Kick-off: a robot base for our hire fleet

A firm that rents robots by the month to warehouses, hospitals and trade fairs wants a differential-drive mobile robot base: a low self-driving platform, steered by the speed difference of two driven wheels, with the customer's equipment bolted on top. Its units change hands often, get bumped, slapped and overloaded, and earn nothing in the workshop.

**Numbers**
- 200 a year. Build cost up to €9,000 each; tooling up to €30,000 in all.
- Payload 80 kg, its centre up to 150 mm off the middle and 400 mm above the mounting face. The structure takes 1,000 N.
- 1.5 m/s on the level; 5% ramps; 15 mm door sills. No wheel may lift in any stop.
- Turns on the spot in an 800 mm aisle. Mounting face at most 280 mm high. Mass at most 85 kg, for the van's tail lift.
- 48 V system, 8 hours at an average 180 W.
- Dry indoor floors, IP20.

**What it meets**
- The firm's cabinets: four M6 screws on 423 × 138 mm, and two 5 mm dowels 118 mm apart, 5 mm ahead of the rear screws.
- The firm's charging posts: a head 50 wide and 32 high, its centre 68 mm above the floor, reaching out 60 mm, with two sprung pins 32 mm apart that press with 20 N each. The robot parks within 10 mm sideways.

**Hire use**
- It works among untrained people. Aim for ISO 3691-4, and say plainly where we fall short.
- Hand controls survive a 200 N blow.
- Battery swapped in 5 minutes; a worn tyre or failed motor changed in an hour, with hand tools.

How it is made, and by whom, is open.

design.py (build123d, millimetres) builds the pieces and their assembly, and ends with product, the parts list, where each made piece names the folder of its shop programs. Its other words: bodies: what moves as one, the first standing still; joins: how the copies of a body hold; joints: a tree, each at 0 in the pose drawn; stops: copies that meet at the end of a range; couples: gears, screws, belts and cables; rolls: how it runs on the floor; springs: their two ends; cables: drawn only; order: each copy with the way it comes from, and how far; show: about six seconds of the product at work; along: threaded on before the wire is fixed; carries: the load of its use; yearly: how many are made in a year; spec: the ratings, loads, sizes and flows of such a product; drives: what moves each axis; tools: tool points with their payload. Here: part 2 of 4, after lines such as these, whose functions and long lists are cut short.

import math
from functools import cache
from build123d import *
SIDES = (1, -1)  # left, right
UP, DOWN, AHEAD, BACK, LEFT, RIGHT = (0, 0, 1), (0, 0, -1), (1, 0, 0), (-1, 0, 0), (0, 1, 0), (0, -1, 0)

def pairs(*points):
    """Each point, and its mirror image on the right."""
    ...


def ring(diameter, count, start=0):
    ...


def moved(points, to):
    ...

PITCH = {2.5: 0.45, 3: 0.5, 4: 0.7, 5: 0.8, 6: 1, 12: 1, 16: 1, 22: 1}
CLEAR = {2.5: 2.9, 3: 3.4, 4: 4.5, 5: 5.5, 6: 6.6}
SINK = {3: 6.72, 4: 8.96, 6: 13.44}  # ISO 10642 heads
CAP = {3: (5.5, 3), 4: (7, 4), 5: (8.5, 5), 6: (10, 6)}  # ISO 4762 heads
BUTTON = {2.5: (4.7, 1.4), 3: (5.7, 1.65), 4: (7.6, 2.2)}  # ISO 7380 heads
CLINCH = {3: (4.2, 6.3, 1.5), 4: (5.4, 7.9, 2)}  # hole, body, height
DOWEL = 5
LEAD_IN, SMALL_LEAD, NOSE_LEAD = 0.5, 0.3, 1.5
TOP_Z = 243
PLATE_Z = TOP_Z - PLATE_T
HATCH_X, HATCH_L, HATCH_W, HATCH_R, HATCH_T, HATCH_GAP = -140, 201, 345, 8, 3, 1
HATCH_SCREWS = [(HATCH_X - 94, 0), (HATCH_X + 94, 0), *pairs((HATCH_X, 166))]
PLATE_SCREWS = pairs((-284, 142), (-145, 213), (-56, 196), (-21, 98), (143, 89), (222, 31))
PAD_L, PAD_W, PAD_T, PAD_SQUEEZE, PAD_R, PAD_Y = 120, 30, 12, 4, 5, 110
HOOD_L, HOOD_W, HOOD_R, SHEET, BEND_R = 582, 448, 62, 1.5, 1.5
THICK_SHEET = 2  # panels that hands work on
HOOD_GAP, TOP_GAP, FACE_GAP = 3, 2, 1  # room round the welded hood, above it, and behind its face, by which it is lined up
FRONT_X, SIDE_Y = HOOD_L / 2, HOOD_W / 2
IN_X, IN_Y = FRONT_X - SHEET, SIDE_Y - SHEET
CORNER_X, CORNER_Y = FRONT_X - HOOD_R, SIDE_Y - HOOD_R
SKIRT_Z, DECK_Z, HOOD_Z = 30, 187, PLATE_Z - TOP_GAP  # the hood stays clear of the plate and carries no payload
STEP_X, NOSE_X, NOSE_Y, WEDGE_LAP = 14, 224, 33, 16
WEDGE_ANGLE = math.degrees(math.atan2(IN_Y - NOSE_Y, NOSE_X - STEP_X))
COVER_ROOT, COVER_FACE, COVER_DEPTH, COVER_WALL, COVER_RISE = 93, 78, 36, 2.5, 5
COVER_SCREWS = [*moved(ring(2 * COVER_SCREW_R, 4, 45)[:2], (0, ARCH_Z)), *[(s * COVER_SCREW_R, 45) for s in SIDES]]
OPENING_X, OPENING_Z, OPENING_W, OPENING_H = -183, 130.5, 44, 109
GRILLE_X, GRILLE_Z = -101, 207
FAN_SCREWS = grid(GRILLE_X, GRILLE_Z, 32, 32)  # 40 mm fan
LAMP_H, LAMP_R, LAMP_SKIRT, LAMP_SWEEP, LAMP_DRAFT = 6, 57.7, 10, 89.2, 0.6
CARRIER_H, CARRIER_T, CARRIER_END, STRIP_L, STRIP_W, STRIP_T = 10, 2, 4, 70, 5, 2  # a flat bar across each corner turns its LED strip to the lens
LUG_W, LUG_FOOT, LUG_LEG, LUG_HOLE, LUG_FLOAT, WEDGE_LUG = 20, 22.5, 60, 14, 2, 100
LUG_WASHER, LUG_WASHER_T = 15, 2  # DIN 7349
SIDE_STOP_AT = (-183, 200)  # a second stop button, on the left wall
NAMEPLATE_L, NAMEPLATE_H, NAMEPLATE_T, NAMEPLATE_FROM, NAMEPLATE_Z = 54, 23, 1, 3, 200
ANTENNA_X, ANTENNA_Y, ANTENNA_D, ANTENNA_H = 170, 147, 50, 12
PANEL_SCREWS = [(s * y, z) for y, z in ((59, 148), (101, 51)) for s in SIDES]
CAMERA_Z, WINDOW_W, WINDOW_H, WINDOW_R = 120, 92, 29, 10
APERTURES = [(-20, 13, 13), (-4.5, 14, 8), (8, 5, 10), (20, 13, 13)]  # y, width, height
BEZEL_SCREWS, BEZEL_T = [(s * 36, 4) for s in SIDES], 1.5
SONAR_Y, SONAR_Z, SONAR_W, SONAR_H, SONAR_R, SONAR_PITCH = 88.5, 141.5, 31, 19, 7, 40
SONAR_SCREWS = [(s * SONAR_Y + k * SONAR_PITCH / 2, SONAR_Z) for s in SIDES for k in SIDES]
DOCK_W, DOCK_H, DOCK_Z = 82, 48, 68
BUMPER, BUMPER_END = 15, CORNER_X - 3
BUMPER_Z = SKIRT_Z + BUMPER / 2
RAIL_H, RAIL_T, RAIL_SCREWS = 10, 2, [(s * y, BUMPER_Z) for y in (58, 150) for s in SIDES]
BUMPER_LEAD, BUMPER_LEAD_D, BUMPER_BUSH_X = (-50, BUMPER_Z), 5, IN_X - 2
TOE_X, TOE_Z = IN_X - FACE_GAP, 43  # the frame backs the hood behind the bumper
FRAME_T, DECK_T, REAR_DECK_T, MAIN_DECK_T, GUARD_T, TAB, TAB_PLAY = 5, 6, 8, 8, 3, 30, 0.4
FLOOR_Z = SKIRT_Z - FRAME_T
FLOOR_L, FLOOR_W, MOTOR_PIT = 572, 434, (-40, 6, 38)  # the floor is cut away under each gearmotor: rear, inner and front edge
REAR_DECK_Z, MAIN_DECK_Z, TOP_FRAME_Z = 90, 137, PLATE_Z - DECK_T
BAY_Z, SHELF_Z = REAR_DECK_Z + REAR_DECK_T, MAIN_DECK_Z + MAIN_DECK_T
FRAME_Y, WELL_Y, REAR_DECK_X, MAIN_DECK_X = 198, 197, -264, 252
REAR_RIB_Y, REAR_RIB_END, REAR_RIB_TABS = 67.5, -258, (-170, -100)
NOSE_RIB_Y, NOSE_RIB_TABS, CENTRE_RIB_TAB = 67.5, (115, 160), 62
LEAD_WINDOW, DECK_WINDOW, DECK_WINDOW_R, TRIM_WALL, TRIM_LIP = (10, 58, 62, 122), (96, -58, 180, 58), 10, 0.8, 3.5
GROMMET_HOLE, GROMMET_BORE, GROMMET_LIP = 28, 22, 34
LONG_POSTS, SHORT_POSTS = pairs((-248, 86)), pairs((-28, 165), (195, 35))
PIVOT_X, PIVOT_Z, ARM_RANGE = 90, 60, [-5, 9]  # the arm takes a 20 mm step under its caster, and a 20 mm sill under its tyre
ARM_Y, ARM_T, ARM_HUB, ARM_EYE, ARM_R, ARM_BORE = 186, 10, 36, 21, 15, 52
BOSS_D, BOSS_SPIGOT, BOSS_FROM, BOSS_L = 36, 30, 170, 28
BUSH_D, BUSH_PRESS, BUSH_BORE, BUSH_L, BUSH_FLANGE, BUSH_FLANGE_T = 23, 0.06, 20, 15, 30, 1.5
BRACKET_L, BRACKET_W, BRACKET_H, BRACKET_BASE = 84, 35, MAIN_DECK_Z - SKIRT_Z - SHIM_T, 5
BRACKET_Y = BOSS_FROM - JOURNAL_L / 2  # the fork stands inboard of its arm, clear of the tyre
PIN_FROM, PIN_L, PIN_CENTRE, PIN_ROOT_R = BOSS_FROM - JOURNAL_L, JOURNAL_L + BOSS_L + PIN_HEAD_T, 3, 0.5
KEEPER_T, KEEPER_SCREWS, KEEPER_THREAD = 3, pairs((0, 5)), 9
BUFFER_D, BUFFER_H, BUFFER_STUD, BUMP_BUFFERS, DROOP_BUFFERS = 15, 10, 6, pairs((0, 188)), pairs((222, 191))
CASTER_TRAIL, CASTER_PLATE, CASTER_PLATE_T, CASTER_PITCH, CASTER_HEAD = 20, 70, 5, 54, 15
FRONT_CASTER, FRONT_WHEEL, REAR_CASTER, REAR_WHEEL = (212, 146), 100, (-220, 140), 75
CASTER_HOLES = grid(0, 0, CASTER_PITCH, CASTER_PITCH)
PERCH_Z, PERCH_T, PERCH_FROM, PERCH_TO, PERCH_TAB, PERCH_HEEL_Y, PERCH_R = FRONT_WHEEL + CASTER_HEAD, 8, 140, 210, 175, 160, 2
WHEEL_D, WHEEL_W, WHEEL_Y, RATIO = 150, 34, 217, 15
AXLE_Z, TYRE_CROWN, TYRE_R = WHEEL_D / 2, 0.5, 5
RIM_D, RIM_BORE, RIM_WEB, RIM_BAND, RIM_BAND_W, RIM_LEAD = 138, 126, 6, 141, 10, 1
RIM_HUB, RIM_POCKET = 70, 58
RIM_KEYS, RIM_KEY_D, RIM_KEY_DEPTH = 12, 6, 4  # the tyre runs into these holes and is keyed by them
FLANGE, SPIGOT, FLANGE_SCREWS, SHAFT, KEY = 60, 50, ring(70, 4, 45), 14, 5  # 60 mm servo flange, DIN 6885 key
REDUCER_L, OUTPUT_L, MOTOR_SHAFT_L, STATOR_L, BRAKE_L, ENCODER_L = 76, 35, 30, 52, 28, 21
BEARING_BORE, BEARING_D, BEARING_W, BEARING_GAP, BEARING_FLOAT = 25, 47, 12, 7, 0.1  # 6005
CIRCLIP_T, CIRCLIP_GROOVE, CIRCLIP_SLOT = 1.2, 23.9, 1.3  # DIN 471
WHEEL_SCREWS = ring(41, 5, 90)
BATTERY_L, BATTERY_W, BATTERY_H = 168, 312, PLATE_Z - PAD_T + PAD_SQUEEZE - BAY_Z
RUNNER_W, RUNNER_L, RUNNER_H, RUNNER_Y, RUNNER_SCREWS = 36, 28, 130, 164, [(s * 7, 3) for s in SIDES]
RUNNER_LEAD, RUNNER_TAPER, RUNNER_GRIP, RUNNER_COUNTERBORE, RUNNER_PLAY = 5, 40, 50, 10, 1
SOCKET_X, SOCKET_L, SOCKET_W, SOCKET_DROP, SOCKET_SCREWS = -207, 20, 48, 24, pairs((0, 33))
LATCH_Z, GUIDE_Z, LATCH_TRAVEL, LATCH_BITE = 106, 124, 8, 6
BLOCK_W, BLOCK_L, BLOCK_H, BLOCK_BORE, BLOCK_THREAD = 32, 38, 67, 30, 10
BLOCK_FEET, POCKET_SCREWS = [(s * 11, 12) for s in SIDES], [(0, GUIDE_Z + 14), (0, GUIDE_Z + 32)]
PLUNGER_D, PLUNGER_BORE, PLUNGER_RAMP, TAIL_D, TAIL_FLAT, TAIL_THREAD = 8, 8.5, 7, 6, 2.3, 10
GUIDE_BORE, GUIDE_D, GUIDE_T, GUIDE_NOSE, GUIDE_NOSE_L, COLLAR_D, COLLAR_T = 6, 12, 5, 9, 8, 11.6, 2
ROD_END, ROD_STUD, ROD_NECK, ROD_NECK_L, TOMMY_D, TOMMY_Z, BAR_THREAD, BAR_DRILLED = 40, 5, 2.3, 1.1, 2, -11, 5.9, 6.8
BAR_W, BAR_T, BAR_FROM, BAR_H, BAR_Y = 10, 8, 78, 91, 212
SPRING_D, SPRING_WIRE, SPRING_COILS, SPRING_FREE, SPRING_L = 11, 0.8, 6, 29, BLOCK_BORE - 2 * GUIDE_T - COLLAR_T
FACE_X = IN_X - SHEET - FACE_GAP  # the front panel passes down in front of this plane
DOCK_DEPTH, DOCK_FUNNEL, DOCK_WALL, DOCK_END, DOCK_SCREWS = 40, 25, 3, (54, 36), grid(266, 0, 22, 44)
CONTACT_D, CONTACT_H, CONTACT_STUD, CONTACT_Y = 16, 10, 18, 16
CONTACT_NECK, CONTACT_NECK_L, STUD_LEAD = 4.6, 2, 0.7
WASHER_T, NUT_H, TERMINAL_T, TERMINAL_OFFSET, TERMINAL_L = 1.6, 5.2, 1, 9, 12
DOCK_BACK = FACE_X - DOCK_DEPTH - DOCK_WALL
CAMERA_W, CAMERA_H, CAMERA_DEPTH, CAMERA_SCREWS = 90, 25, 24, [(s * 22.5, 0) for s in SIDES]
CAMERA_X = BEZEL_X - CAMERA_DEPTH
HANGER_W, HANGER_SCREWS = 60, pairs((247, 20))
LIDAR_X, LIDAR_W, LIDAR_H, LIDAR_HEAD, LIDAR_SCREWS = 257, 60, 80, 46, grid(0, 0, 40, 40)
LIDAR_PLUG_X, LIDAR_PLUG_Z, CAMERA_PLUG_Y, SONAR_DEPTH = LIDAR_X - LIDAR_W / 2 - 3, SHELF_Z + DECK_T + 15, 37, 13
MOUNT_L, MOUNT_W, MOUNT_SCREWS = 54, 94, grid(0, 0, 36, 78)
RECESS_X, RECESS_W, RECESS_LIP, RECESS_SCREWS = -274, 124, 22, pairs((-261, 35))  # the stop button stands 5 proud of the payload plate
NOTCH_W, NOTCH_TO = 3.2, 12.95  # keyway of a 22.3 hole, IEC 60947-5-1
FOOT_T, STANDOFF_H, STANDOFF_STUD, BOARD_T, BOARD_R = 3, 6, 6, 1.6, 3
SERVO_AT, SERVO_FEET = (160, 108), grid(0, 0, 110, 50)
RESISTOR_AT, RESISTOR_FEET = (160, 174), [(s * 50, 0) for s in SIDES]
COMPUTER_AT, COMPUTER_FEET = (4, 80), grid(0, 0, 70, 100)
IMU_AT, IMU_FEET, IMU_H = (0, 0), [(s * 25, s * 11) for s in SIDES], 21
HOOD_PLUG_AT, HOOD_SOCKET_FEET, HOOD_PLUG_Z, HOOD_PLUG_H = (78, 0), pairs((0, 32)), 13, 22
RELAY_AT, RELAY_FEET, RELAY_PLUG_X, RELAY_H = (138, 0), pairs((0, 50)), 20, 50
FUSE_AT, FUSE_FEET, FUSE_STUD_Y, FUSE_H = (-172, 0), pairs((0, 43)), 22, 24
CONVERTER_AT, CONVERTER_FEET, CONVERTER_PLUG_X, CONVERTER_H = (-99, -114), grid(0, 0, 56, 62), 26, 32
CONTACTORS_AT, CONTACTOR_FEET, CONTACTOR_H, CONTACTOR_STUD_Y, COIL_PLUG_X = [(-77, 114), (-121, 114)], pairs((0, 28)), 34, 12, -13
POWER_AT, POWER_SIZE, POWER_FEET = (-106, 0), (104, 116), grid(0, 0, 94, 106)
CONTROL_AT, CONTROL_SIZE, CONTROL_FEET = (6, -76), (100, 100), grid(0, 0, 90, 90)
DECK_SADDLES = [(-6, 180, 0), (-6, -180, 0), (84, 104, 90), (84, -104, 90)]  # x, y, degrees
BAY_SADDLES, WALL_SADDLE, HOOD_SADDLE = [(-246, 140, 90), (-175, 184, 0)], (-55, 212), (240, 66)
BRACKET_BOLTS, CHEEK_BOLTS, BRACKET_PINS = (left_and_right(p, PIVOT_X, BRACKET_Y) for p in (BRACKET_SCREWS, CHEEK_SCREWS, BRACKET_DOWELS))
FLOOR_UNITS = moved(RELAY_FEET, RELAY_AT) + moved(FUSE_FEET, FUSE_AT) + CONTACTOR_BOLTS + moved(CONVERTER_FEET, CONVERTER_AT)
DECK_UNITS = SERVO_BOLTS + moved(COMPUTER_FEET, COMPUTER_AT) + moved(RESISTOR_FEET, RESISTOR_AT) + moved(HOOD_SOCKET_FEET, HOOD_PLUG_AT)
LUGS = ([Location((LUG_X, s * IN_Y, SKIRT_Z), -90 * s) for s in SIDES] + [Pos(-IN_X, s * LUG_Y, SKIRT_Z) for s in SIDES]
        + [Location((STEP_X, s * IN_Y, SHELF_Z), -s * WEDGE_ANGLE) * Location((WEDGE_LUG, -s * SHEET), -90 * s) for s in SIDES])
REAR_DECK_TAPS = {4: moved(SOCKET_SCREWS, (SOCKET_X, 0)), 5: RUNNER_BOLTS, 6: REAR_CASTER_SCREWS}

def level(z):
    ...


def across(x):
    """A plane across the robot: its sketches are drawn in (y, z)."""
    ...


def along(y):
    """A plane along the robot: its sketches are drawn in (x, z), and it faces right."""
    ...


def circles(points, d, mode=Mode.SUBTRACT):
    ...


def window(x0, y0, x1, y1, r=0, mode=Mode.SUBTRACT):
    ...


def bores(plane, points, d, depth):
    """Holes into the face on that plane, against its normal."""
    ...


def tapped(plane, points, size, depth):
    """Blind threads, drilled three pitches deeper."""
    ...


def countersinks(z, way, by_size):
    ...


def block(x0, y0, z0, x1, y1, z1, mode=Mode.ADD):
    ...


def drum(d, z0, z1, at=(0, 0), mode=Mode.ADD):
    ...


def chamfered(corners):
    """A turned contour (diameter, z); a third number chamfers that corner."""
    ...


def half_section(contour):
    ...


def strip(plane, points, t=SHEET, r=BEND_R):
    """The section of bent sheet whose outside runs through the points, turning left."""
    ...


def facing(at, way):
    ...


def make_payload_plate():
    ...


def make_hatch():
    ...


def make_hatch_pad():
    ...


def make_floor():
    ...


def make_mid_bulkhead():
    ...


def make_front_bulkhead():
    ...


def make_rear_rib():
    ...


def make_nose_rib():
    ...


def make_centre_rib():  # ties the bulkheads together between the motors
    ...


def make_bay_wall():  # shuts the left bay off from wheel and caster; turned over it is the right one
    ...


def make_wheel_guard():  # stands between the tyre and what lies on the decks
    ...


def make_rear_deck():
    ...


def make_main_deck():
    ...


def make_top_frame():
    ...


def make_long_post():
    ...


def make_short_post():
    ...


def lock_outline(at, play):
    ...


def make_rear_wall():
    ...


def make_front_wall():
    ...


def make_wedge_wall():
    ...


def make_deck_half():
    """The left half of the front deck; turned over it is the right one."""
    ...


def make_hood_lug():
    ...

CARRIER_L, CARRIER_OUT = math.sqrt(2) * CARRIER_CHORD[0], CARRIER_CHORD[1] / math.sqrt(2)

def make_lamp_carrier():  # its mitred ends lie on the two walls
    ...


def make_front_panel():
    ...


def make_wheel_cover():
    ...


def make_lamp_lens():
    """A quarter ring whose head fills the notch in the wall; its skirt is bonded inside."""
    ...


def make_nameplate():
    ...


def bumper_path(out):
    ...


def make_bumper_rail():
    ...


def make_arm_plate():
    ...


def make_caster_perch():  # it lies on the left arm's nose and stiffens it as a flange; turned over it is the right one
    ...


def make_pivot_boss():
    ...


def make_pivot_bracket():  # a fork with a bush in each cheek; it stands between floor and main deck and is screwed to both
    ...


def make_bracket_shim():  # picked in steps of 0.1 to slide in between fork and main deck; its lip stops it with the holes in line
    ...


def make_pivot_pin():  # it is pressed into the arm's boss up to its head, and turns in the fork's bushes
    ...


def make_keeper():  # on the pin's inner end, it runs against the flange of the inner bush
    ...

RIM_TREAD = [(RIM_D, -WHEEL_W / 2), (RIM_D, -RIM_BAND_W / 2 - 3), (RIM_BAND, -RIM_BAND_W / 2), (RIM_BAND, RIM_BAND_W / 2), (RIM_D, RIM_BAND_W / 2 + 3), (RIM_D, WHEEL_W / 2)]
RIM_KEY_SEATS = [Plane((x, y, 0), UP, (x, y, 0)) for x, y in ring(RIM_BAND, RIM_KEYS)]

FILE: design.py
def make_rim():
    face = WHEEL_W / 2
    with BuildPart() as rim:
        revolve(half_section(chamfered([
            *RIM_TREAD, (RIM_HUB, face), (RIM_HUB, face + RIM_WEB, RIM_LEAD), (BEARING_BORE, face + RIM_WEB), (BEARING_BORE, face, RIM_LEAD),
            (RIM_POCKET, face), (RIM_POCKET, face - RIM_WEB, RIM_LEAD), (RIM_BORE, face - RIM_WEB), (RIM_BORE, -face, RIM_LEAD)])))
        bores(level(face + RIM_WEB), WHEEL_SCREWS, CLEAR[5], RIM_WEB)
        for seat in RIM_KEY_SEATS:
            bores(seat, [(0, 0)], RIM_KEY_D, RIM_KEY_DEPTH)
    return rim.part


def make_tyre():
    """A tread that is crowned a little, with round shoulders."""
    shoulder = WHEEL_D - 2 * TYRE_CROWN
    with BuildPart() as tyre:
        with BuildSketch(Plane.XZ) as section:
            Polygon(*[(d / 2, z) for d, z in [*RIM_TREAD, (shoulder, WHEEL_W / 2), (WHEEL_D, 0), (shoulder, -WHEEL_W / 2)]], align=None)
            fillet(section.vertices().group_by(Axis.X)[-2], TYRE_R)
        revolve()
        with Locations(*RIM_KEY_SEATS):
            drum(RIM_KEY_D, -RIM_KEY_DEPTH, 0)
    return tyre.part


# Battery guides and latch. The latch pieces have their origin on the block's outer face.

def make_runner():  # it reaches up to the top frame, and its tapers meet the pack as that comes through
    x, y, waist = RUNNER_W / 2, RUNNER_L / 2, RUNNER_H - RUNNER_TAPER
    with BuildPart() as runner:
        with BuildSketch(along(0)):
            Polygon((-x, 0), (x, 0), (x, waist), (x - RUNNER_LEAD, RUNNER_H), (RUNNER_LEAD - x, RUNNER_H), (-x, waist), align=None)
        extrude(amount=y, both=True)
        with BuildSketch(across(0)):
            Polygon((-y, waist), (RUNNER_LEAD - y, RUNNER_H), (-y, RUNNER_H), align=None)
        extrude(amount=x, both=True, mode=Mode.SUBTRACT)
        with Locations(*[(*p, RUNNER_H) for p in RUNNER_SCREWS]):
            CounterBoreHole(CLEAR[5] / 2, RUNNER_COUNTERBORE / 2, RUNNER_H - RUNNER_GRIP)
    return runner.part


LATCH_PLAY = 0.05


def make_latch_block():
    face = along(0)
    with BuildPart() as guide:
        block(-BLOCK_W / 2, 0, BAY_Z, BLOCK_W / 2, BLOCK_L, BAY_Z + BLOCK_H)
        bores(face, [(0, LATCH_Z)], PLUNGER_BORE, BLOCK_L)
        bores(face, [(0, GUIDE_Z)], GUIDE_NOSE, BLOCK_L)
        bores(face, [(0, GUIDE_Z)], GUIDE_D, BLOCK_BORE)
        chamfer(guide.edges().filter_by(GeomType.CIRCLE).group_by(Axis.Y)[0], LEAD_IN)
        tapped(face, POCKET_SCREWS, 4, BLOCK_THREAD)
        tapped(Plane((0, 0, BAY_Z), BACK, DOWN), BLOCK_FEET, 4, BLOCK_THREAD)
    return guide.part


GUIDE_CONTOUR = [(GUIDE_BORE, 0, SMALL_LEAD), (GUIDE_D - LATCH_PLAY, 0), (GUIDE_D - LATCH_PLAY, GUIDE_T, SMALL_LEAD), (GUIDE_NOSE - LATCH_PLAY, GUIDE_T),
                 (GUIDE_NOSE - LATCH_PLAY, GUIDE_T + GUIDE_NOSE_L, SMALL_LEAD), (GUIDE_BORE, GUIDE_T + GUIDE_NOSE_L, SMALL_LEAD)]


def make_guide_bush():
    with BuildPart() as bush:
        revolve(half_section(chamfered(GUIDE_CONTOUR)))
    return bush.part


PLUNGER_NOSE, PLUNGER_TAIL = FRAME_Y - BATTERY_W / 2 + LATCH_BITE, FRAME_Y - BAR_Y


def make_plunger():  # it lies free in its bore until the pack pulls on it
    d = PLUNGER_D
    with BuildPart() as plunger:
        revolve(half_section(chamfered([
            (0, PLUNGER_TAIL), (TAIL_D, PLUNGER_TAIL, SMALL_LEAD), (TAIL_D, LATCH_TRAVEL), (d, LATCH_TRAVEL), (d, PLUNGER_NOSE, LEAD_IN), (0, PLUNGER_NOSE)])))
        with BuildSketch(across(0)):  # the descending battery pushes the plunger back by this ramp
            Polygon((d / 2, PLUNGER_NOSE - PLUNGER_RAMP), (d / 2, PLUNGER_NOSE), (d / 2 - PLUNGER_RAMP, PLUNGER_NOSE), align=None)
        extrude(amount=d, both=True, mode=Mode.SUBTRACT)
        block(-TAIL_D, TAIL_FLAT, PLUNGER_TAIL, TAIL_D, TAIL_D, LATCH_TRAVEL, Mode.SUBTRACT)  # a flat keeps the ramp on top
        tapped(level(PLUNGER_TAIL).reverse(), [(0, 0)], 3, TAIL_THREAD)
    return plunger.part


ROD_D, COLLAR_Z = GUIDE_BORE - LATCH_PLAY, GUIDE_T + SPRING_L


def make_guide_rod():  # it carries the bar by its middle, in two plastic bushes, and takes the spring
    tip, neck = PLUNGER_TAIL - ROD_STUD, PLUNGER_TAIL - ROD_NECK_L
    with BuildPart() as rod:
        revolve(half_section(chamfered([
            (0, tip), (3, tip, SMALL_LEAD), (3, neck), (ROD_NECK, neck), (ROD_NECK, PLUNGER_TAIL), (ROD_D, PLUNGER_TAIL), (ROD_D, COLLAR_Z), (COLLAR_D, COLLAR_Z),
            (COLLAR_D, COLLAR_Z + COLLAR_T), (ROD_D, COLLAR_Z + COLLAR_T), (ROD_D, ROD_END, LEAD_IN), (0, ROD_END)])))
        bores(across(ROD_D / 2), [(0, TOMMY_Z)], TOMMY_D, ROD_D)  # a pin through here screws it into the bar
    return rod.part


def make_latch_spring():
    with BuildPart() as spring:
        drum(SPRING_D, 0, SPRING_L)
        drum(SPRING_D - 2 * SPRING_WIRE, 0, SPRING_L, mode=Mode.SUBTRACT)
    return spring.part


def make_latch_bar():
    inner = PLUNGER_TAIL
    with BuildPart() as bar:
        with BuildSketch(level(BAR_FROM)):
            window(-BAR_W / 2, inner - BAR_T, BAR_W / 2, inner, 1, Mode.ADD)
        extrude(amount=BAR_H)
        with Locations(facing((0, inner - BAR_T, LATCH_Z), RIGHT)):
            CounterSinkHole(CLEAR[3] / 2, SINK[3] / 2, counter_sink_angle=90)
        for d, depth in ((3, BAR_THREAD), (3 - PITCH[3], BAR_DRILLED)):
            bores(Plane((0, inner, 0), BACK, LEFT), [(0, GUIDE_Z)], d, depth)
    return bar.part


def make_latch_pocket():
    t, play = THICK_SHEET, 0.25
    mouth, half = FRAME_Y - IN_Y + HOOD_GAP, OPENING_W / 2 + t
    with BuildPart() as pocket:
        extrude(strip(level(OPENING_Z), [(half, mouth), (half, 0), (-12, 0), (-half - 1, mouth + 1)], t, t), amount=OPENING_H / 2, both=True)
        with BuildSketch(along(0)):
            circles([(0, LATCH_Z)], TAIL_D + 2 * play, Mode.ADD)
            window(-TAIL_D, LATCH_Z + TAIL_FLAT + play, TAIL_D, LATCH_Z + TAIL_D)
            circles([(0, GUIDE_Z)], GUIDE_NOSE + play, Mode.ADD)
            circles(POCKET_SCREWS, CLEAR[4], Mode.ADD)
        extrude(amount=t, mode=Mode.SUBTRACT)
    return pocket.part


# Dock, camera and lidar mounts

INSERT_D, INSERT_L = 5, 6


def make_dock_liner():
    """A funnel that leads the charger's head into a throat with the two contacts."""
    with BuildPart() as liner:
        block(DOCK_BACK + 4, -30, SKIRT_Z, FACE_X - 2, 30, DOCK_Z - DOCK_END[1] / 2)
        block(FACE_X - 2, -30, SKIRT_Z, TOE_X, 30, TOE_Z)
        for wall, mode in ((DOCK_WALL, Mode.ADD), (0, Mode.SUBTRACT)):
            for x, (w, h) in ((FACE_X, (DOCK_W, DOCK_H)), (FACE_X - DOCK_FUNNEL, DOCK_END), (FACE_X - DOCK_DEPTH - wall, DOCK_END)):
                with BuildSketch(across(x)), Locations((0, DOCK_Z)):
                    Rectangle(w + 2 * wall, h + 2 * wall)
            loft(ruled=True, mode=mode)
        bores(across(DOCK_BACK + DOCK_WALL), [(s * CONTACT_Y, DOCK_Z) for s in SIDES], CLEAR[6], DOCK_WALL)
        bores(level(SKIRT_Z).reverse(), DOCK_SCREWS, INSERT_D, INSERT_L + 2)
    return liner.part


def make_dock_contact():
    with BuildPart() as contact:
        revolve(half_section(chamfered([
            (0, -CONTACT_STUD), (6, -CONTACT_STUD, STUD_LEAD), (6, -CONTACT_NECK_L), (CONTACT_NECK, -CONTACT_NECK_L), (CONTACT_NECK, 0),
            (CONTACT_D, 0), (CONTACT_D, CONTACT_H, NOSE_LEAD), (0, CONTACT_H)])))
    return contact.part


def make_camera_hanger():
    with BuildPart() as hanger:
        extrude(strip(along(0), [(CAMERA_X, CAMERA_Z - 10), (CAMERA_X, MAIN_DECK_Z), (CAMERA_X - 22, MAIN_DECK_Z)]), amount=HANGER_W / 2, both=True)
        bores(across(CAMERA_X), moved(CAMERA_SCREWS, (0, CAMERA_Z)), CLEAR[3], SHEET)
        bores(level(MAIN_DECK_Z), HANGER_SCREWS, CLINCH[4][0], SHEET)
    return hanger.part


def make_bezel():
    with BuildPart() as bezel:
        with BuildSketch():
            RectangleRounded(WINDOW_W + 4, WINDOW_H + 4, WINDOW_R + 2)
            for y, w, h in APERTURES:
                if w == h:
                    circles([(y, 0)], w)
                else:
                    with Locations((y, 0)):
                        SlotOverall(max(w, h), min(w, h), rotation=90 * (h > w), mode=Mode.SUBTRACT)
            circles(BEZEL_SCREWS, CLEAR[2.5])
        extrude(amount=BEZEL_T)
    return bezel.part


def make_lidar_mount():
    with BuildPart() as mount:
        with BuildSketch():
            RectangleRounded(MOUNT_L, MOUNT_W, 5)
            circles(MOUNT_SCREWS, CLEAR[4])
        extrude(amount=DECK_T)
        countersinks(0, DOWN, {3: LIDAR_SCREWS})
    return mount.part


# Circuit boards

def board(size, feet):
    with BuildPart() as bare:
        with BuildSketch():
            RectangleRounded(*size, BOARD_R)
            circles(feet, 3.2)
        extrude(amount=BOARD_T)
    return bare.part


def make_power_board():
    return board(POWER_SIZE, POWER_FEET)


def make_controller_board():
    return board(CONTROL_SIZE, CONTROL_FEET)


# Bought units of the drive, along z from their mounting face

def servo_section(z):
    with BuildSketch(level(z)) as section:
        RectangleRounded(FLANGE, FLANGE, 4)
        with Locations(*ring(85, 4, 45)):
            RectangleRounded(22, 22, 5, mode=Mode.SUBTRACT)
    return section.sketch


MOTOR_PLUG, ENCODER_PLUG, PLUG_OUT = -46, -STATOR_L - BRAKE_L - 10, FLANGE / 2 + 12


def make_motor_stator():
    with BuildPart() as motor:
        with BuildSketch():
            RectangleRounded(FLANGE, FLANGE, 4)
            circles(FLANGE_SCREWS, CLEAR[5])
        extrude(amount=-8)
        extrude(servo_section(-STATOR_L), amount=STATOR_L - 8)
        drum(SPIGOT, 0, 3)
        block(-11, FLANGE / 2, MOTOR_PLUG - 6, 11, PLUG_OUT, MOTOR_PLUG + 6)
        drum(SHAFT + 0.1, -STATOR_L, 3, mode=Mode.SUBTRACT)
        drum(31, -STATOR_L + 6, -8, mode=Mode.SUBTRACT)
    return motor.part


def make_motor_brake():
    with BuildPart() as brake:
        extrude(servo_section(0), amount=-BRAKE_L)
        drum(SHAFT + 0.1, -BRAKE_L, 0, mode=Mode.SUBTRACT)
        drum(43, -12, -8, mode=Mode.SUBTRACT)
    return brake.part


def make_motor_encoder():
    plug = ENCODER_PLUG + STATOR_L + BRAKE_L
    with BuildPart() as encoder:
        extrude(servo_section(0), amount=-ENCODER_L)
        block(-11, FLANGE / 2, plug - 6, 11, PLUG_OUT, plug + 6)
        drum(40, -ENCODER_L + 6, 0, mode=Mode.SUBTRACT)
    return encoder.part


def make_motor_rotor():
    with BuildPart() as rotor:
        drum(SHAFT, -STATOR_L - BRAKE_L - 12, MOTOR_SHAFT_L)
        drum(30, -STATOR_L + 6.1, -8.1)  # magnets
        drum(42, -STATOR_L - 11.8, -STATOR_L - 8.2)  # brake disc
    return rotor.part


CLAMP_SEAT = Plane((11, 4, 10 - REDUCER_L), AHEAD, LEFT)


def make_reducer_case():
    with BuildPart() as case:
        drum(FLANGE, -REDUCER_L, 0)
        for z, depth in ((-10, 10), (-REDUCER_L, 18)):
            with BuildSketch(level(z)):
                RectangleRounded(FLANGE + 1, FLANGE + 1, 4)
                circles(FLANGE_SCREWS, 5)
            extrude(amount=depth)
        drum(SPIGOT, 0, 3)
        drum(SHAFT + 0.1, -14, 3, mode=Mode.SUBTRACT)
        drum(46, -42, -14, mode=Mode.SUBTRACT)
        drum(28.1, -REDUCER_L, -42, mode=Mode.SUBTRACT)
        drum(38, -REDUCER_L, -REDUCER_L + 17, mode=Mode.SUBTRACT)
        bores(CLAMP_SEAT.offset(FLANGE / 2), [(0, 0)], 8, FLANGE / 2)  # the key reaches the clamp screw through this
        drum(SPIGOT, -REDUCER_L, -REDUCER_L + 3.5, mode=Mode.SUBTRACT)
    return case.part


def make_reducer_input():
    with BuildPart() as sun:
        drum(35, -REDUCER_L + 4, -REDUCER_L + 16)  # slit clamp hub
        drum(28, -REDUCER_L + 4, -42.1)
        drum(12, -42.1, -33.1)
        drum(SHAFT, -REDUCER_L, -REDUCER_L + MOTOR_SHAFT_L + 1, mode=Mode.SUBTRACT)
        block(0, -0.5, -REDUCER_L, 20, 0.5, -REDUCER_L + 28, Mode.SUBTRACT)
        bores(CLAMP_SEAT.offset(15), [(0, 0)], 7.4, 15)
        bores(CLAMP_SEAT, [(0, 0)], CLEAR[4], 4)
        bores(CLAMP_SEAT, [(0, 0)], 4, 20)
    return sun.part


KEY_L, KEY_Z, KEY_SEAT = 25, 19.5, SHAFT / 2 - 3


def key_outline(width):
    with BuildSketch(Plane((KEY_SEAT, 0, KEY_Z), UP, AHEAD)) as shape:
        SlotOverall(KEY_L, width)
    return shape.sketch


def make_reducer_output():
    with BuildPart() as carrier:
        drum(45, -33, -14.1)
        drum(SHAFT - 0.02, -14.1, OUTPUT_L)
        chamfer(carrier.edges().sort_by(Axis.Z)[-1], LEAD_IN)
        extrude(key_outline(KEY - 0.03), amount=KEY, mode=Mode.SUBTRACT)  # keyseat P9
    return carrier.part


def make_key():
    with BuildPart() as key:
        extrude(key_outline(KEY), amount=KEY)
    return key.part


def make_ring(bore, outside, width):
    with BuildPart() as part:
        revolve(half_section(chamfered([(bore, 0, 0.3), (outside, 0, 0.3), (outside, width, 0.3), (bore, width, 0.3)])))
    return part.part


def make_circlip():
    with BuildPart() as clip:
        with BuildSketch():
            Circle(CIRCLIP_GROOVE / 2 + 3)
            Circle(CIRCLIP_GROOVE / 2, mode=Mode.SUBTRACT)
            window(-1.5, 0, 1.5, 20)
        extrude(amount=CIRCLIP_T)
    return clip.part


def make_bush():
    with BuildPart() as bush:
        drum(BUSH_FLANGE, 0, BUSH_FLANGE_T)
        drum(BUSH_D + BUSH_PRESS, -BUSH_L, 0)
        drum(BUSH_BORE, -BUSH_L, BUSH_FLANGE_T, mode=Mode.SUBTRACT)
    return bush.part


def make_buffer():
    with BuildPart() as buffer:
        drum(BUFFER_D, 0, BUFFER_H)
        drum(4, -BUFFER_STUD, 0)
    return buffer.part


def make_saddle():
    with BuildPart() as saddle:
        with BuildSketch(across(0)):
            window(-12.5, 0, 12.5, 29.5, 3, Mode.ADD)
            window(-11, 2, 11, 28, 2)
        extrude(amount=3, both=True)
        block(-6, -9, 0, 6, 9, 2)
    return saddle.part


def make_caster_plate(height):
    seat = height - CASTER_PLATE_T
    with BuildPart() as plate:
        with BuildSketch(level(seat)):
            RectangleRounded(CASTER_PLATE, CASTER_PLATE, 7)
            circles(CASTER_HOLES, CLEAR[6])
        extrude(amount=CASTER_PLATE_T)
        drum(50, seat - 4, seat)
        drum(12.1, seat - 4, height, mode=Mode.SUBTRACT)
        drum(20.2, seat, height, mode=Mode.SUBTRACT)
    return plate.part


def make_caster_fork(height, wheel):
    race, axle = height - CASTER_PLATE_T - 4.05, (-CASTER_TRAIL, wheel / 2)
    with BuildPart() as fork:
        drum(50, race - 4.5, race)
        drum(12, race, race + 4.1)
        drum(20, race + 4.1, height - 1)
        with BuildSketch(along(0)):
            Polygon((-22, race - 4), *moved([(-12, 0), (12, 0)], axle), (18, race - 4), align=None)
            circles([axle], 24, Mode.ADD)
            circles([axle], 10.1)
        extrude(amount=4.9, both=True)
    return fork.part


def make_caster_wheels(wheel):
    with BuildPart() as wheels:
        for s in SIDES:
            drum(wheel, s * 5, s * 21)
        fillet(wheels.edges().filter_by(GeomType.CIRCLE), 3)
        for s in SIDES:
            drum(wheel - 21, s * 17, s * 21, mode=Mode.SUBTRACT)
        drum(10, -20, 20)
    return wheels.part

# Bought units of the power system

def make_battery():
    with BuildPart() as pack:
        with BuildSketch():
            RectangleRounded(BATTERY_L, BATTERY_W, 5)
            with Locations(*pairs((0, RUNNER_Y))):
                Rectangle(RUNNER_W + RUNNER_PLAY, RUNNER_L + 2 * RUNNER_PLAY, mode=Mode.SUBTRACT)
        extrude(amount=BATTERY_H)
        block(-32, -65, BATTERY_H - 28, 32, 65, BATTERY_H, Mode.SUBTRACT)
        block(-9, -65, BATTERY_H - 8, 9, 65, BATTERY_H)  # handle
        x = SOCKET_X - HATCH_X
        block(x - 14, -42, 0, x + 14, 42, 8, Mode.SUBTRACT)
        block(x - SOCKET_L / 2 - 0.1, -SOCKET_W / 2 - 0.1, 0, x + SOCKET_L / 2 + 0.1, SOCKET_W / 2 + 0.1, 20, Mode.SUBTRACT)
        bores(along(-BATTERY_W / 2), [(OPENING_X - HATCH_X, LATCH_Z - BAY_Z)], PLUNGER_D + 2 * RUNNER_PLAY, LATCH_BITE + 2)
    return pack.part


def foot(length, width, points, size):
    """The mounting flange of a unit."""
    with BuildSketch() as flange:
        RectangleRounded(length, width, 3)
        circles(points, CLEAR[size])
    return flange.sketch


def make_battery_socket():
    with BuildPart() as socket:
        extrude(foot(26, 80, SOCKET_SCREWS, 4), amount=FOOT_T)
        block(-SOCKET_L / 2, -SOCKET_W / 2, -SOCKET_DROP, SOCKET_L / 2, SOCKET_W / 2, 20)
        chamfer(socket.edges().group_by(Axis.Z)[-1], 2)
    return socket.part


def make_main_fuse():
    with BuildPart() as holder:
        extrude(foot(20, 98, FUSE_FEET, 4), amount=FOOT_T)
        block(-10, -32, FOOT_T, 10, 32, 14)
        block(-8, -12, 14, 8, 12, 22)
        for s in SIDES:
            drum(10, 14, FUSE_H, (0, s * FUSE_STUD_Y))
    return holder.part


def make_contactor():
    with BuildPart() as contactor:
        extrude(foot(24, 68, CONTACTOR_FEET, 4), amount=FOOT_T)
        with BuildSketch():
            RectangleRounded(40, 44, 6)
        extrude(amount=CONTACTOR_H)
        for s in SIDES:
            drum(10, CONTACTOR_H, CONTACTOR_H + 10, (0, s * CONTACTOR_STUD_Y))
        block(COIL_PLUG_X - 3, -8, CONTACTOR_H, COIL_PLUG_X + 3, 8, CONTACTOR_H + 3)  # plug of the coil and the mirror contact
    return contactor.part


def make_converter():
    with BuildPart() as converter:
        extrude(foot(74, 72, CONVERTER_FEET, 4), amount=FOOT_T)
        block(-37, -26, FOOT_T, 37, 26, CONVERTER_H - 8)
        for k in range(-2, 3):
            block(k * 7 - 2, -26, FOOT_T, k * 7 + 2, 26, CONVERTER_H)
        for s in SIDES:
            block(s * CONVERTER_PLUG_X - 5, -8, FOOT_T, s * CONVERTER_PLUG_X + 5, 8, CONVERTER_H)
    return converter.part


SERVO_H, SERVO_FACE = 26, -38  # the plugs, as (x, z), face the middle of the robot
SERVO_PLUGS = {"supply": (-32, 9), "motor": (0, 9), "link": (32, 9), "resistor": (-40, 21), "stop": (-20, 21), "encoder": (0, 21), "release": (20, 21), "bus": (40, 21)}


def make_servo_drive():
    with BuildPart() as drive:
        extrude(foot(120, 64, SERVO_FEET, 4), amount=FOOT_T)
        block(-49, -32, FOOT_T, 49, 32, SERVO_H)
        for x, z in SERVO_PLUGS.values():
            block(x - 8, SERVO_FACE, z - 4, x + 8, -32, z + 4)
    return drive.part


RESISTOR_L, RESISTOR_H = 84, 20


def make_brake_resistor():
    with BuildPart() as resistor:
        extrude(foot(110, 40, RESISTOR_FEET, 4), amount=FOOT_T)
        block(-RESISTOR_L / 2, -20, FOOT_T, RESISTOR_L / 2, 20, RESISTOR_H)
        for k in range(-2, 3):
            block(-RESISTOR_L, k * 7 - 1.5, RESISTOR_H - 2, RESISTOR_L, k * 7 + 1.5, RESISTOR_H, Mode.SUBTRACT)
    return resistor.part


def make_safety_relay():
    with BuildPart() as relay:
        extrude(foot(24, 112, RELAY_FEET, 4), amount=FOOT_T)
        block(-38, -43, 0, 38, 43, RELAY_H - 5)
        for s in SIDES:
            block(s * RELAY_PLUG_X - 6, -40, RELAY_H - 5, s * RELAY_PLUG_X + 6, 40, RELAY_H)  # terminal plugs
    return relay.part


def connector_nose(play):
    """The nose of the hood's socket, with its key and the ridge that the plug latches over."""
    with BuildPart() as nose:
        block(-7.5 - play, -23 - play, 0, 7.5 + play, 23 + play, 10 + play)
        block(-8 - play, -6 - play, 2 - play, 8 + play, 6 + play, 4 + play)
        block(2 - play, 0, 0, 5 + play, 24 + play, 10 + play)
    return nose.part


def make_hood_socket():
    nose = Pos(0, 0, HOOD_PLUG_Z) * connector_nose(0)
    with BuildPart() as socket:
        extrude(foot(18, 74, HOOD_SOCKET_FEET, 4), amount=FOOT_T)
        block(-9, -25, FOOT_T, 9, 25, HOOD_PLUG_Z)
        add(nose)
    return socket.part


def make_hood_plug():
    room = connector_nose(0.1)
    with BuildPart() as plug:
        block(-9, -25, 0, 9, 25, HOOD_PLUG_H)
        add(room, mode=Mode.SUBTRACT)
    return plug.part


# Bought computer and sensors

COMPUTER_PORTS = {
    "left antenna": (52, 35), "right antenna": (52, 21), "camera": (52, 7), "lidar": (52, -7), "audio": (52, -21), "controller": (52, -35), "lan": (10, 48), "usb": (24, 48)}


def make_computer():
    with BuildPart() as computer:
        extrude(foot(100, 110, COMPUTER_FEET, 4), amount=FOOT_T)
        block(-48, -44, FOOT_T, 48, 44, 34)
        for k in range(-5, 6):
            block(-48, k * 7.5 - 2, 26, 48, k * 7.5 + 2, 34, Mode.SUBTRACT)
        for x, y in COMPUTER_PORTS.values():
            u, v = (x - 6, y) if x > y else (x, y - 6)
            block(u - 6, v - 6, 8, u + 6, v + 6, 18)
    return computer.part


def make_imu():
    with BuildPart() as imu:
        extrude(foot(60, 36, IMU_FEET, 3), amount=FOOT_T)
        block(-19, -18, FOOT_T, 19, 18, 16)
        drum(10, 16, IMU_H)
    return imu.part


def make_lidar():
    base = DECK_Z - SHELF_Z - DECK_T
    with BuildPart() as lidar:
        with BuildSketch():
            RectangleRounded(LIDAR_W, LIDAR_W, 3)
        extrude(amount=base)
        revolve(half_section(chamfered([(0, base), (LIDAR_HEAD - 4, base), (LIDAR_HEAD, base + 10), (LIDAR_HEAD, LIDAR_H, 2), (0, LIDAR_H)])))
        block(LIDAR_PLUG_X - LIDAR_X, -16, 9, -LIDAR_W / 2, 16, 21)  # sockets
        bores(Plane.XY.reverse(), LIDAR_SCREWS, 3, 7)
    return lidar.part


def make_camera():
    with BuildPart() as camera:
        with BuildSketch():
            RectangleRounded(CAMERA_W, CAMERA_H, 9)
        extrude(amount=CAMERA_DEPTH)
        block(-CAMERA_PLUG_Y - 5, -4, -4, -CAMERA_PLUG_Y + 5, 4, 0)  # USB plug
        bores(level(CAMERA_DEPTH), BEZEL_SCREWS, 2.5, 6)
        bores(Plane.XY.reverse(), CAMERA_SCREWS, 3, 6)
    return camera.part


SONAR_EARS, SONAR_THREAD = [(s * SONAR_PITCH / 2, 0) for s in SIDES], 7


def make_sonar():
    with BuildPart() as sonar:
        with BuildSketch(level(-SONAR_DEPTH)):
            RectangleRounded(SONAR_W, SONAR_H, SONAR_R)
        extrude(amount=SONAR_DEPTH + SHEET + 0.5)
        with BuildSketch():
            SlotCenterToCenter(SONAR_PITCH, 6)
        extrude(amount=-SONAR_THREAD)
        bores(Plane.XY, SONAR_EARS, 2.5, SONAR_THREAD)
    return sonar.part


def make_antenna():
    with BuildPart() as antenna:
        drum(ANTENNA_D, 0, ANTENNA_H)
        fillet(antenna.edges().sort_by(Axis.Z)[-1], 4)
        drum(12, -9, 0)
    return antenna.part


def make_bumper():
    with BuildPart() as edge:
        with BuildLine(level(BUMPER_Z)) as path:
            FilletPolyline(*bumper_path(0), radius=HOOD_R)
        with BuildSketch(Plane((BUMPER_END, -SIDE_Y, BUMPER_Z), RIGHT, BACK)):
            window(0, -BUMPER / 2, BUMPER / 2, BUMPER / 2, mode=Mode.ADD)
            circles([(BUMPER / 2, 0)], BUMPER, Mode.ADD)
            window(0, -RAIL_H / 2, RAIL_T, RAIL_H / 2)
            window(0, -3.2, RAIL_T + 2, 3.2)
        sweep(path=path.wire())
        for s in SIDES:  # end caps
            block(BUMPER_END - 1.5, s * SIDE_Y, BUMPER_Z - 6, BUMPER_END, s * (SIDE_Y + 6), BUMPER_Z + 6)
        with BuildSketch(across(BUMPER_BUSH_X)):  # a moulded bush takes the lead through rail and hood
            circles([BUMPER_LEAD], BUMPER_LEAD_D - 0.2, Mode.ADD)
        extrude(amount=FRONT_X + BUMPER / 2 - BUMPER_BUSH_X)
    return edge.part


def make_lamp_strip():  # its adhesive side lies on z = 0, and it shines along z
    with BuildPart() as lamp:
        block(-STRIP_L / 2, -STRIP_W / 2, 0, STRIP_L / 2, STRIP_W / 2, STRIP_T)
    return lamp.part


def make_speaker():
    with BuildPart() as speaker:
        revolve(half_section([(0, 5), (37, 0), (44, 0), (44, 3), (24, 8), (24, 15), (0, 15)]))
    return speaker.part


FAN_HOLES = moved(FAN_SCREWS, (-GRILLE_X, -GRILLE_Z))


def make_fan():
    with BuildPart() as fan:
        with BuildSketch():
            RectangleRounded(40, 40, 3)
            Circle(19, mode=Mode.SUBTRACT)
            Circle(10)
            with PolarLocations(14, 5):
                Rectangle(11, 4)
            circles(FAN_HOLES, 3)
        extrude(amount=10)
    return fan.part


# Bought parts of the rear panel, with z = 0 on the panel's face

PANEL_DEPTH, DATA_DEPTH, ANGLED_PLUG, SWITCH_DEPTH, LOOP_THREAD = 20, 30, 14, 22, 8


def key_lug():
    block(0.1 - NOTCH_W / 2, 0, -SHEET, NOTCH_W / 2 - 0.1, NOTCH_TO - 0.3, 0)


def make_stop_button():
    with BuildPart() as button:
        revolve(half_section([(0, -PANEL_DEPTH), (22, -PANEL_DEPTH), (22, 0), (30, 0), (30, 8), (20, 8), (20, 14), (40, 14), (40, 21), (28, 25), (0, 25)]))
        key_lug()
    return button.part


def make_push_button():
    with BuildPart() as button:
        revolve(half_section([(0, -PANEL_DEPTH), (16, -PANEL_DEPTH), (16, 0), (19, 0), (18, 2), (13, 2), (13, 3), (0, 3)]))
    return button.part


def make_release_switch():
    """A key switch that springs back; its key comes out only at rest, and stays with the keeper of the robot."""
    with BuildPart() as switch:
        extrude(lock_outline((0, 0), 0), amount=-PANEL_DEPTH)
        revolve(half_section(chamfered([(0, 0), (19, 0), (19, 4, 1), (12, 4), (12, 6, LEAD_IN), (0, 6)])))
        block(-1, -3.5, -8, 1, 3.5, 6, Mode.SUBTRACT)
    return switch.part


def make_data_socket(width, height):
    """A feed-through, with the angled plug of its lead behind it."""
    with BuildPart() as socket:
        drum(22, -DATA_DEPTH, 0)
        drum(26, 0, 3)
        block(-8, -7, -DATA_DEPTH - ANGLED_PLUG, 8, 7, -DATA_DEPTH)
        block(-width / 2, -height / 2, -10, width / 2, height / 2, 3, Mode.SUBTRACT)
    return socket.part


def make_power_socket(mouth, keys):
    with BuildPart() as socket:
        drum(22, -PANEL_DEPTH, 0)
        drum(26, 0, 3)
        with BuildSketch(level(3)):
            Circle(mouth / 2)
            with PolarLocations(mouth / 2, keys, 90):
                Rectangle(3, 2, mode=Mode.SUBTRACT)
        extrude(amount=-13, mode=Mode.SUBTRACT)
    return socket.part


def make_stop_loop_socket():
    with BuildPart() as socket:
        drum(16, -PANEL_DEPTH, 0)
        drum(20, 0, 3)
        bores(level(3), [(0, 0)], 12, LOOP_THREAD + 2)
    return socket.part


def make_stop_loop_plug():
    """It closes the loop when the payload brings no stop button of its own."""
    with BuildPart() as plug:
        revolve(half_section(chamfered([(0, 3 - LOOP_THREAD), (12, 3 - LOOP_THREAD, LEAD_IN), (12, 3), (15, 3), (15, 16, NOSE_LEAD), (0, 16)])))
    return plug.part


def make_main_switch():
    with BuildPart() as switch:
        drum(40, -THICK_SHEET - SWITCH_DEPTH, -THICK_SHEET)
        drum(22, -THICK_SHEET, 8)
        key_lug()
        block(-10, -3, 8, 10, 3, 17)
    return switch.part


# Standard parts

def key_socket(top, size):
    with BuildSketch(level(top)) as socket:
        RegularPolygon(0.32 * size, 6, major_radius=False)
    extrude(socket.sketch, amount=-0.45 * size, mode=Mode.SUBTRACT)


@cache
def make_screw(name):
    standard, size = name.split()
    d, length = map(float, size.strip("M").split("x"))
    if standard == "ISO10642":
        head = [(d, (d - SINK[d]) / 2), (SINK[d], 0), (0, 0)]
    elif standard == "ISO4762":
        head = [(d, 0), (CAP[d][0], 0), CAP[d], (0, CAP[d][1])]
    else:
        wide, high = BUTTON[d]
        head = [(d, 0), (wide, 0), (wide, 0.15 * high), (0.82 * wide, 0.6 * high), (0.4 * wide, high), (0, high)]
    with BuildPart() as screw:
        revolve(half_section([(0, -length), (0.8 * d, -length), (d, 0.1 * d - length), *head]))
        key_socket(head[-1][1], d)
    return screw.part


def make_nut(d, flats, high):
    with BuildPart() as nut:
        with BuildSketch():
            RegularPolygon(flats / 2, 6, major_radius=False)
            Circle(d / 2, mode=Mode.SUBTRACT)
        extrude(amount=high)
    return nut.part


def make_clinch_nut(size):
    shank, body, high = CLINCH[size]
    with BuildPart() as nut:
        revolve(half_section([(size, -0.9), (shank, -0.9), (shank, 0), (body, 0), (body, high), (size, high)]))
    return nut.part


def make_dowel(length):
    with BuildPart() as pin:
        revolve(half_section(chamfered([(0, 0), (DOWEL, 0, LEAD_IN), (DOWEL, length, LEAD_IN), (0, length)])))
    return pin.part


def make_insert():
    with BuildPart() as insert:
        revolve(half_section([(4, 0), (INSERT_D, 0), (INSERT_D, -INSERT_L), (4, -INSERT_L)]))
    return insert.part


def make_standoff():
    with BuildPart() as standoff:
        with BuildSketch():
            RegularPolygon(2.75, 6, major_radius=False)
        extrude(amount=STANDOFF_H)
        drum(3, -STANDOFF_STUD, 0)
        bores(level(STANDOFF_H), [(0, 0)], 3, 5)
    return standoff.part


def make_grommet(t):
    face = t / 2 + 2
    with BuildPart() as grommet:
        revolve(half_section(chamfered([
            (GROMMET_BORE, -face, 1), (GROMMET_LIP, -face, 1), (GROMMET_LIP, -t / 2), (GROMMET_HOLE, -t / 2), (GROMMET_HOLE, t / 2), (GROMMET_LIP, t / 2),
            (GROMMET_LIP, face, 1), (GROMMET_BORE, face, 1)])))
    return grommet.part


def make_edge_trim():
    x0, y0, x1, y1 = DECK_WINDOW
    with BuildPart() as trim:
        for out, grown, mode in ((TRIM_LIP, TRIM_WALL, Mode.ADD), (-TRIM_WALL, TRIM_WALL, Mode.SUBTRACT)):
            with BuildSketch(level(MAIN_DECK_Z - grown)):
                window(x0 - out, y0 - out, x1 + out, y1 + out, DECK_WINDOW_R + out, Mode.ADD)
            extrude(amount=MAIN_DECK_T + 2 * grown, mode=mode)
        with BuildSketch(level(MAIN_DECK_Z)):
            Rectangle(FLOOR_L, FLOOR_W)
            window(*DECK_WINDOW, DECK_WINDOW_R)
        extrude(amount=MAIN_DECK_T, mode=Mode.SUBTRACT)
    return trim.part


def make_ring_terminal():
    with BuildPart() as terminal:
        with BuildSketch():
            Circle(6)
            window(-2.75, 0, 2.75, TERMINAL_OFFSET, mode=Mode.ADD)
            Circle(3.2, mode=Mode.SUBTRACT)
        extrude(amount=TERMINAL_T)
        drum(5.5, 0, TERMINAL_L, (0, TERMINAL_OFFSET))
    return terminal.part


# Places

def flat(points, z, way=UP):
    return [facing((x, y, z), way) for x, y in points]


def upright(points, x, way=AHEAD):
    return [Plane((x, y, z), (0, way[0], 0), way).location for y, z in points]


def outward(s, x, y, z):
    """On side s, with z pointing out of the robot and y up."""
    return Plane((x, s * y, z), (-s, 0, 0), (0, s, 0)).location


def on_axle(y, points=((0, 0),), turn=0):
    return [outward(s, 0, y, AXLE_Z) * Pos(*p) * Rot(turn, 0, 0) for s in SIDES for p in points]


def motor_places(y):
    """The plugs point forward."""
    return [place * Rot(0, 0, 90 * s) for s, place in zip(SIDES, on_axle(y))]


def on_pivot(y, points=((0, 0),), turn=0):
    return [outward(s, PIVOT_X, y, PIVOT_Z) * Pos(*p) * Rot(turn, 0, 0) for s in SIDES for p in points]


def on_sides(x, y, z):
    return [Location((x, s * y, z), 90 - 90 * s) for s in SIDES]


CORNERS = [((CORNER_X, CORNER_Y, DECK_Z), 0), ((CORNER_X, -CORNER_Y, DECK_Z), 270), ((-CORNER_X, CORNER_Y, HOOD_Z), 90), ((-CORNER_X, -CORNER_Y, HOOD_Z), 180)]
CARRIERS = [Location(at, a + 45) * Plane.YZ.offset(CARRIER_OUT).location * Pos(0, -SHEET - CARRIER_H / 2) for at, a in CORNERS]
STRIPS = [place * Pos(0, 2) for place in CARRIERS]  # level with the windows in the walls
SIDE_STOP = outward(1, SIDE_STOP_AT[0], SIDE_Y, SIDE_STOP_AT[1])
LATCH = Pos(OPENING_X, -FRAME_Y, 0)
BRACKET_END = BRACKET_Y + BRACKET_L / 2
SCREWS = {  # all are set in medium-strength threadlocker, or bought with a nylon patch where plastics are near
    "Plate screw": "ISO10642 M4x10", "Hatch screw": "ISO10642 M3x8", "Top frame screw": "ISO10642 M6x16", "Post screw": "ISO4762 M6x16",
    "Hood screw": "ISO4762 M5x10", "Rear panel screw": "ISO10642 M4x12", "Front panel screw": "ISO7380 M3x6", "Rail screw": "ISO7380 M3x6",
    "Sonar screw": "ISO7380 M2.5x8", "Bezel screw": "ISO7380 M2.5x6", "Fan screw": "ISO7380 M3x10",
    "Bracket screw": "ISO10642 M6x16", "Keeper screw": "ISO7380 M4x10", "Front caster screw": "ISO4762 M6x12", "Rear caster screw": "ISO4762 M6x12",
    "Housing screw": "ISO4762 M5x25", "Motor screw": "ISO4762 M5x16", "Wheel screw": "ISO4762 M5x12", "Runner screw": "ISO4762 M5x55",
    "Latch screw": "ISO10642 M4x16", "Pocket screw": "ISO7380 M4x8", "Bar screw": "ISO10642 M3x16", "Floor screw": "ISO10642 M4x10",
    "Unit screw": "ISO4762 M4x8", "Small screw": "ISO4762 M3x6", "IMU screw": "ISO4762 M3x8", "Hanger screw": "ISO10642 M4x12",
    "Clamp screw": "ISO4762 M4x12", "Lidar screw": "ISO10642 M3x10", "Mount screw": "ISO4762 M4x10", "Cover screw": "ISO7380 M3x6"}


def screws(name, places):
    return [place * make_screw(SCREWS[name]) for place in places]


def each(piece, places):
    return [place * piece for place in places]


if __name__ == "__main__":
    board_feet = flat(moved(POWER_FEET, POWER_AT), SKIRT_Z) + flat(moved(CONTROL_FEET, CONTROL_AT), SHELF_Z)
    unit_feet = flat(FLOOR_UNITS, SKIRT_Z + FOOT_T) + flat(REAR_DECK_TAPS[4], BAY_Z + FOOT_T) + flat(DECK_UNITS, SHELF_Z + FOOT_T)
    foot_nuts = flat(RECESS_SCREWS, SKIRT_Z + THICK_SHEET) + flat(RECESS_SCREWS, TOP_FRAME_Z - THICK_SHEET, DOWN) + flat(HANGER_SCREWS, MAIN_DECK_Z - SHEET, DOWN)
    cover_nuts = [outward(s, 0, IN_Y, 0) * Pos(*p) * Rot(180, 0, 0) for s in SIDES for p in COVER_SCREWS]
    lug_holes = lambda z: [lug * Pos(LUG_HOLE, 0, z) for lug in LUGS]
    saddles = ([Location((x, y, z), a) for z, row in ((SHELF_Z, DECK_SADDLES), (BAY_Z, BAY_SADDLES)) for x, y, a in row]
               + [outward(s, WALL_SADDLE[0], IN_Y, WALL_SADDLE[1]) * Rot(180, 0, 0) for s in SIDES] + [Location((*at, DECK_Z - SHEET), (180, 0, 0)) for at in pairs(HOOD_SADDLE)])
    contacts = [(s * CONTACT_Y, DOCK_Z) for s in SIDES]
    wedge_face = Location((STEP_X, -IN_Y, NAMEPLATE_Z), WEDGE_ANGLE) * Pos(NAMEPLATE_FROM + NAMEPLATE_L / 2, 0) * Rot(90, 0, 0)
    plunger_axis, guide_axis = (outward(1, OPENING_X, -FRAME_Y, z) for z in (LATCH_Z, GUIDE_Z))
    panel = lambda *points: upright(points, RECESS_X, BACK)
    assembly = Compound(children=[
        Location() * make_floor(),  # Floor-1
        Location() * make_mid_bulkhead(),  # Mid bulkhead-1
        Location() * make_front_bulkhead(),  # Front bulkhead-1
        *each(make_rear_rib(), [Pos(0, s * REAR_RIB_Y) for s in SIDES]),  # Rear rib
        *each(make_nose_rib(), [Pos(0, s * NOSE_RIB_Y) for s in SIDES]),  # Nose rib
        Location() * make_centre_rib(),  # Centre rib-1
        *each(make_bay_wall(), [Location((0, 0, (SKIRT_Z + REAR_DECK_Z) / 2), (90 - 90 * s, 0, 0)) for s in SIDES]),  # Bay wall
        Location() * make_rear_deck(),  # Rear deck-1
        Location() * make_main_deck(),  # Main deck-1
        *each(make_wheel_guard(), [Pos(0, s * (WELL_Y - GUARD_T / 2)) for s in SIDES]),  # Wheel guard
        *each(make_long_post(), flat(LONG_POSTS, BAY_Z)),  # Long post
        *each(make_short_post(), flat(SHORT_POSTS, SHELF_Z)),  # Short post
        *screws("Post screw", flat(LONG_POSTS, REAR_DECK_Z, DOWN) + flat(SHORT_POSTS, MAIN_DECK_Z, DOWN)),  # Post screw
        Location() * make_top_frame(),  # Top frame-1
        *screws("Top frame screw", flat(LONG_POSTS + SHORT_POSTS, PLATE_Z)),  # Top frame screw
        Location() * make_payload_plate(),  # Payload plate-1
        *screws("Plate screw", flat(PLATE_SCREWS, TOP_Z)),  # Plate screw
        Location() * make_hatch(),  # Hatch-1
        *each(make_hatch_pad(), [Pos(HATCH_X, s * PAD_Y, PLATE_Z - PAD_T) for s in SIDES]),  # Hatch pad
        *screws("Hatch screw", flat(HATCH_SCREWS, PLATE_Z + HATCH_T)),  # Hatch screw

        Location() * make_rear_wall(),  # Rear wall-1
        Location() * make_front_wall(),  # Front wall-1
        Location() * make_wedge_wall(),  # Wedge wall-1
        *each(make_deck_half(), [Location((0, 0, DECK_Z - SHEET / 2), (90 - 90 * s, 0, 0)) for s in SIDES]),  # Deck half
        *each(make_hood_lug(), LUGS),  # Hood lug
        *each(make_clinch_nut(4), foot_nuts),  # Clinch nut M4
        *each(make_ring(5.3, LUG_WASHER, LUG_WASHER_T), lug_holes(SHEET)),  # Hood washer
        *screws("Hood screw", lug_holes(SHEET + LUG_WASHER_T)),  # Hood screw
        *each(make_wheel_cover(), [outward(s, 0, SIDE_Y, 0) for s in SIDES]),  # Wheel cover
        *screws("Cover screw", [outward(s, 0, SIDE_Y + COVER_WALL, 0) * Pos(*p) for s in SIDES for p in COVER_SCREWS]),  # Cover screw
        *each(make_lamp_lens(), [Location(at, a + (90 - LAMP_SWEEP) / 2) for at, a in CORNERS]),  # Lamp lens
        *each(make_lamp_carrier(), CARRIERS),  # Lamp carrier
        *each(make_lamp_strip(), STRIPS),  # Lamp strip
        wedge_face * make_nameplate(),  # Nameplate-1
        Location() * make_front_panel(),  # Front panel-1
        *each(make_clinch_nut(3), upright(PANEL_SCREWS, IN_X - SHEET, BACK) + upright(RAIL_SCREWS, IN_X, BACK) + cover_nuts),  # Clinch nut M3
        *screws("Front panel screw", upright(PANEL_SCREWS, FRONT_X)),  # Front panel screw
        *each(make_sonar(), upright([(s * SONAR_Y, SONAR_Z) for s in SIDES], IN_X)),  # Sonar
        *screws("Sonar screw", upright(SONAR_SCREWS, FRONT_X)),  # Sonar screw
        Location() * make_bumper_rail(),  # Bumper rail-1
        *screws("Rail screw", upright(RAIL_SCREWS, FRONT_X + RAIL_T)),  # Rail screw
        Location() * make_bumper(),  # Bumper-1
        *each(make_antenna(), flat(pairs((ANTENNA_X, ANTENNA_Y)), DECK_Z)),  # Antenna
        *each(make_nut(12, 16, 3), flat(pairs((ANTENNA_X, ANTENNA_Y)), DECK_Z - SHEET, DOWN)),  # Antenna nut
        facing((GRILLE_X, -IN_Y, GRILLE_Z), LEFT) * make_speaker(),  # Speaker-1
        outward(1, GRILLE_X, IN_Y - 10, GRILLE_Z) * make_fan(),  # Fan-1
        *screws("Fan screw", [outward(1, x, SIDE_Y, z) for x, z in FAN_SCREWS]),  # Fan screw

        *each(make_arm_plate(), [Pos(0, s * (ARM_Y + ARM_T / 2)) for s in SIDES]),  # Arm plate
        *each(make_caster_perch(), [Location((0, 0, PERCH_Z + PERCH_T / 2), (90 - 90 * s, 0, 0)) for s in SIDES]),  # Caster perch
        *each(make_pivot_boss(), on_pivot(BOSS_FROM)),  # Pivot boss
        *each(make_bush(), on_pivot(BRACKET_END - BRACKET_L, turn=180) + on_pivot(BRACKET_END)),  # Bush
        *each(make_pivot_bracket(), on_sides(PIVOT_X, BRACKET_Y, SKIRT_Z)),  # Pivot bracket
        *each(make_bracket_shim(), on_sides(PIVOT_X, BRACKET_Y, SKIRT_Z + BRACKET_H)),  # Bracket shim
        *each(make_dowel(10), flat(BRACKET_PINS, FLOOR_Z)),  # Bracket dowel
        *screws("Bracket screw", flat(BRACKET_BOLTS, FLOOR_Z, DOWN) + flat(CHEEK_BOLTS, SHELF_Z)),  # Bracket screw
        *each(make_pivot_pin(), on_pivot(PIN_FROM)),  # Pivot pin
        *each(make_keeper(), on_pivot(PIN_FROM, turn=180)),  # Keeper
        *screws("Keeper screw", on_pivot(PIN_FROM - KEEPER_T, KEEPER_SCREWS, 180)),  # Keeper screw
        *each(make_buffer(), flat(BUMP_BUFFERS + DROOP_BUFFERS, MAIN_DECK_Z, DOWN)),  # Buffer
        *each(make_caster_plate(PERCH_Z), [Pos(*at) for at in pairs(FRONT_CASTER)]),  # Front caster plate
        *each(make_caster_fork(PERCH_Z, FRONT_WHEEL), [Pos(*at) for at in pairs(FRONT_CASTER)]),  # Front caster fork
        *each(make_caster_wheels(FRONT_WHEEL), [facing((x - CASTER_TRAIL, y, FRONT_WHEEL / 2), LEFT) for x, y in pairs(FRONT_CASTER)]),  # Front caster wheels
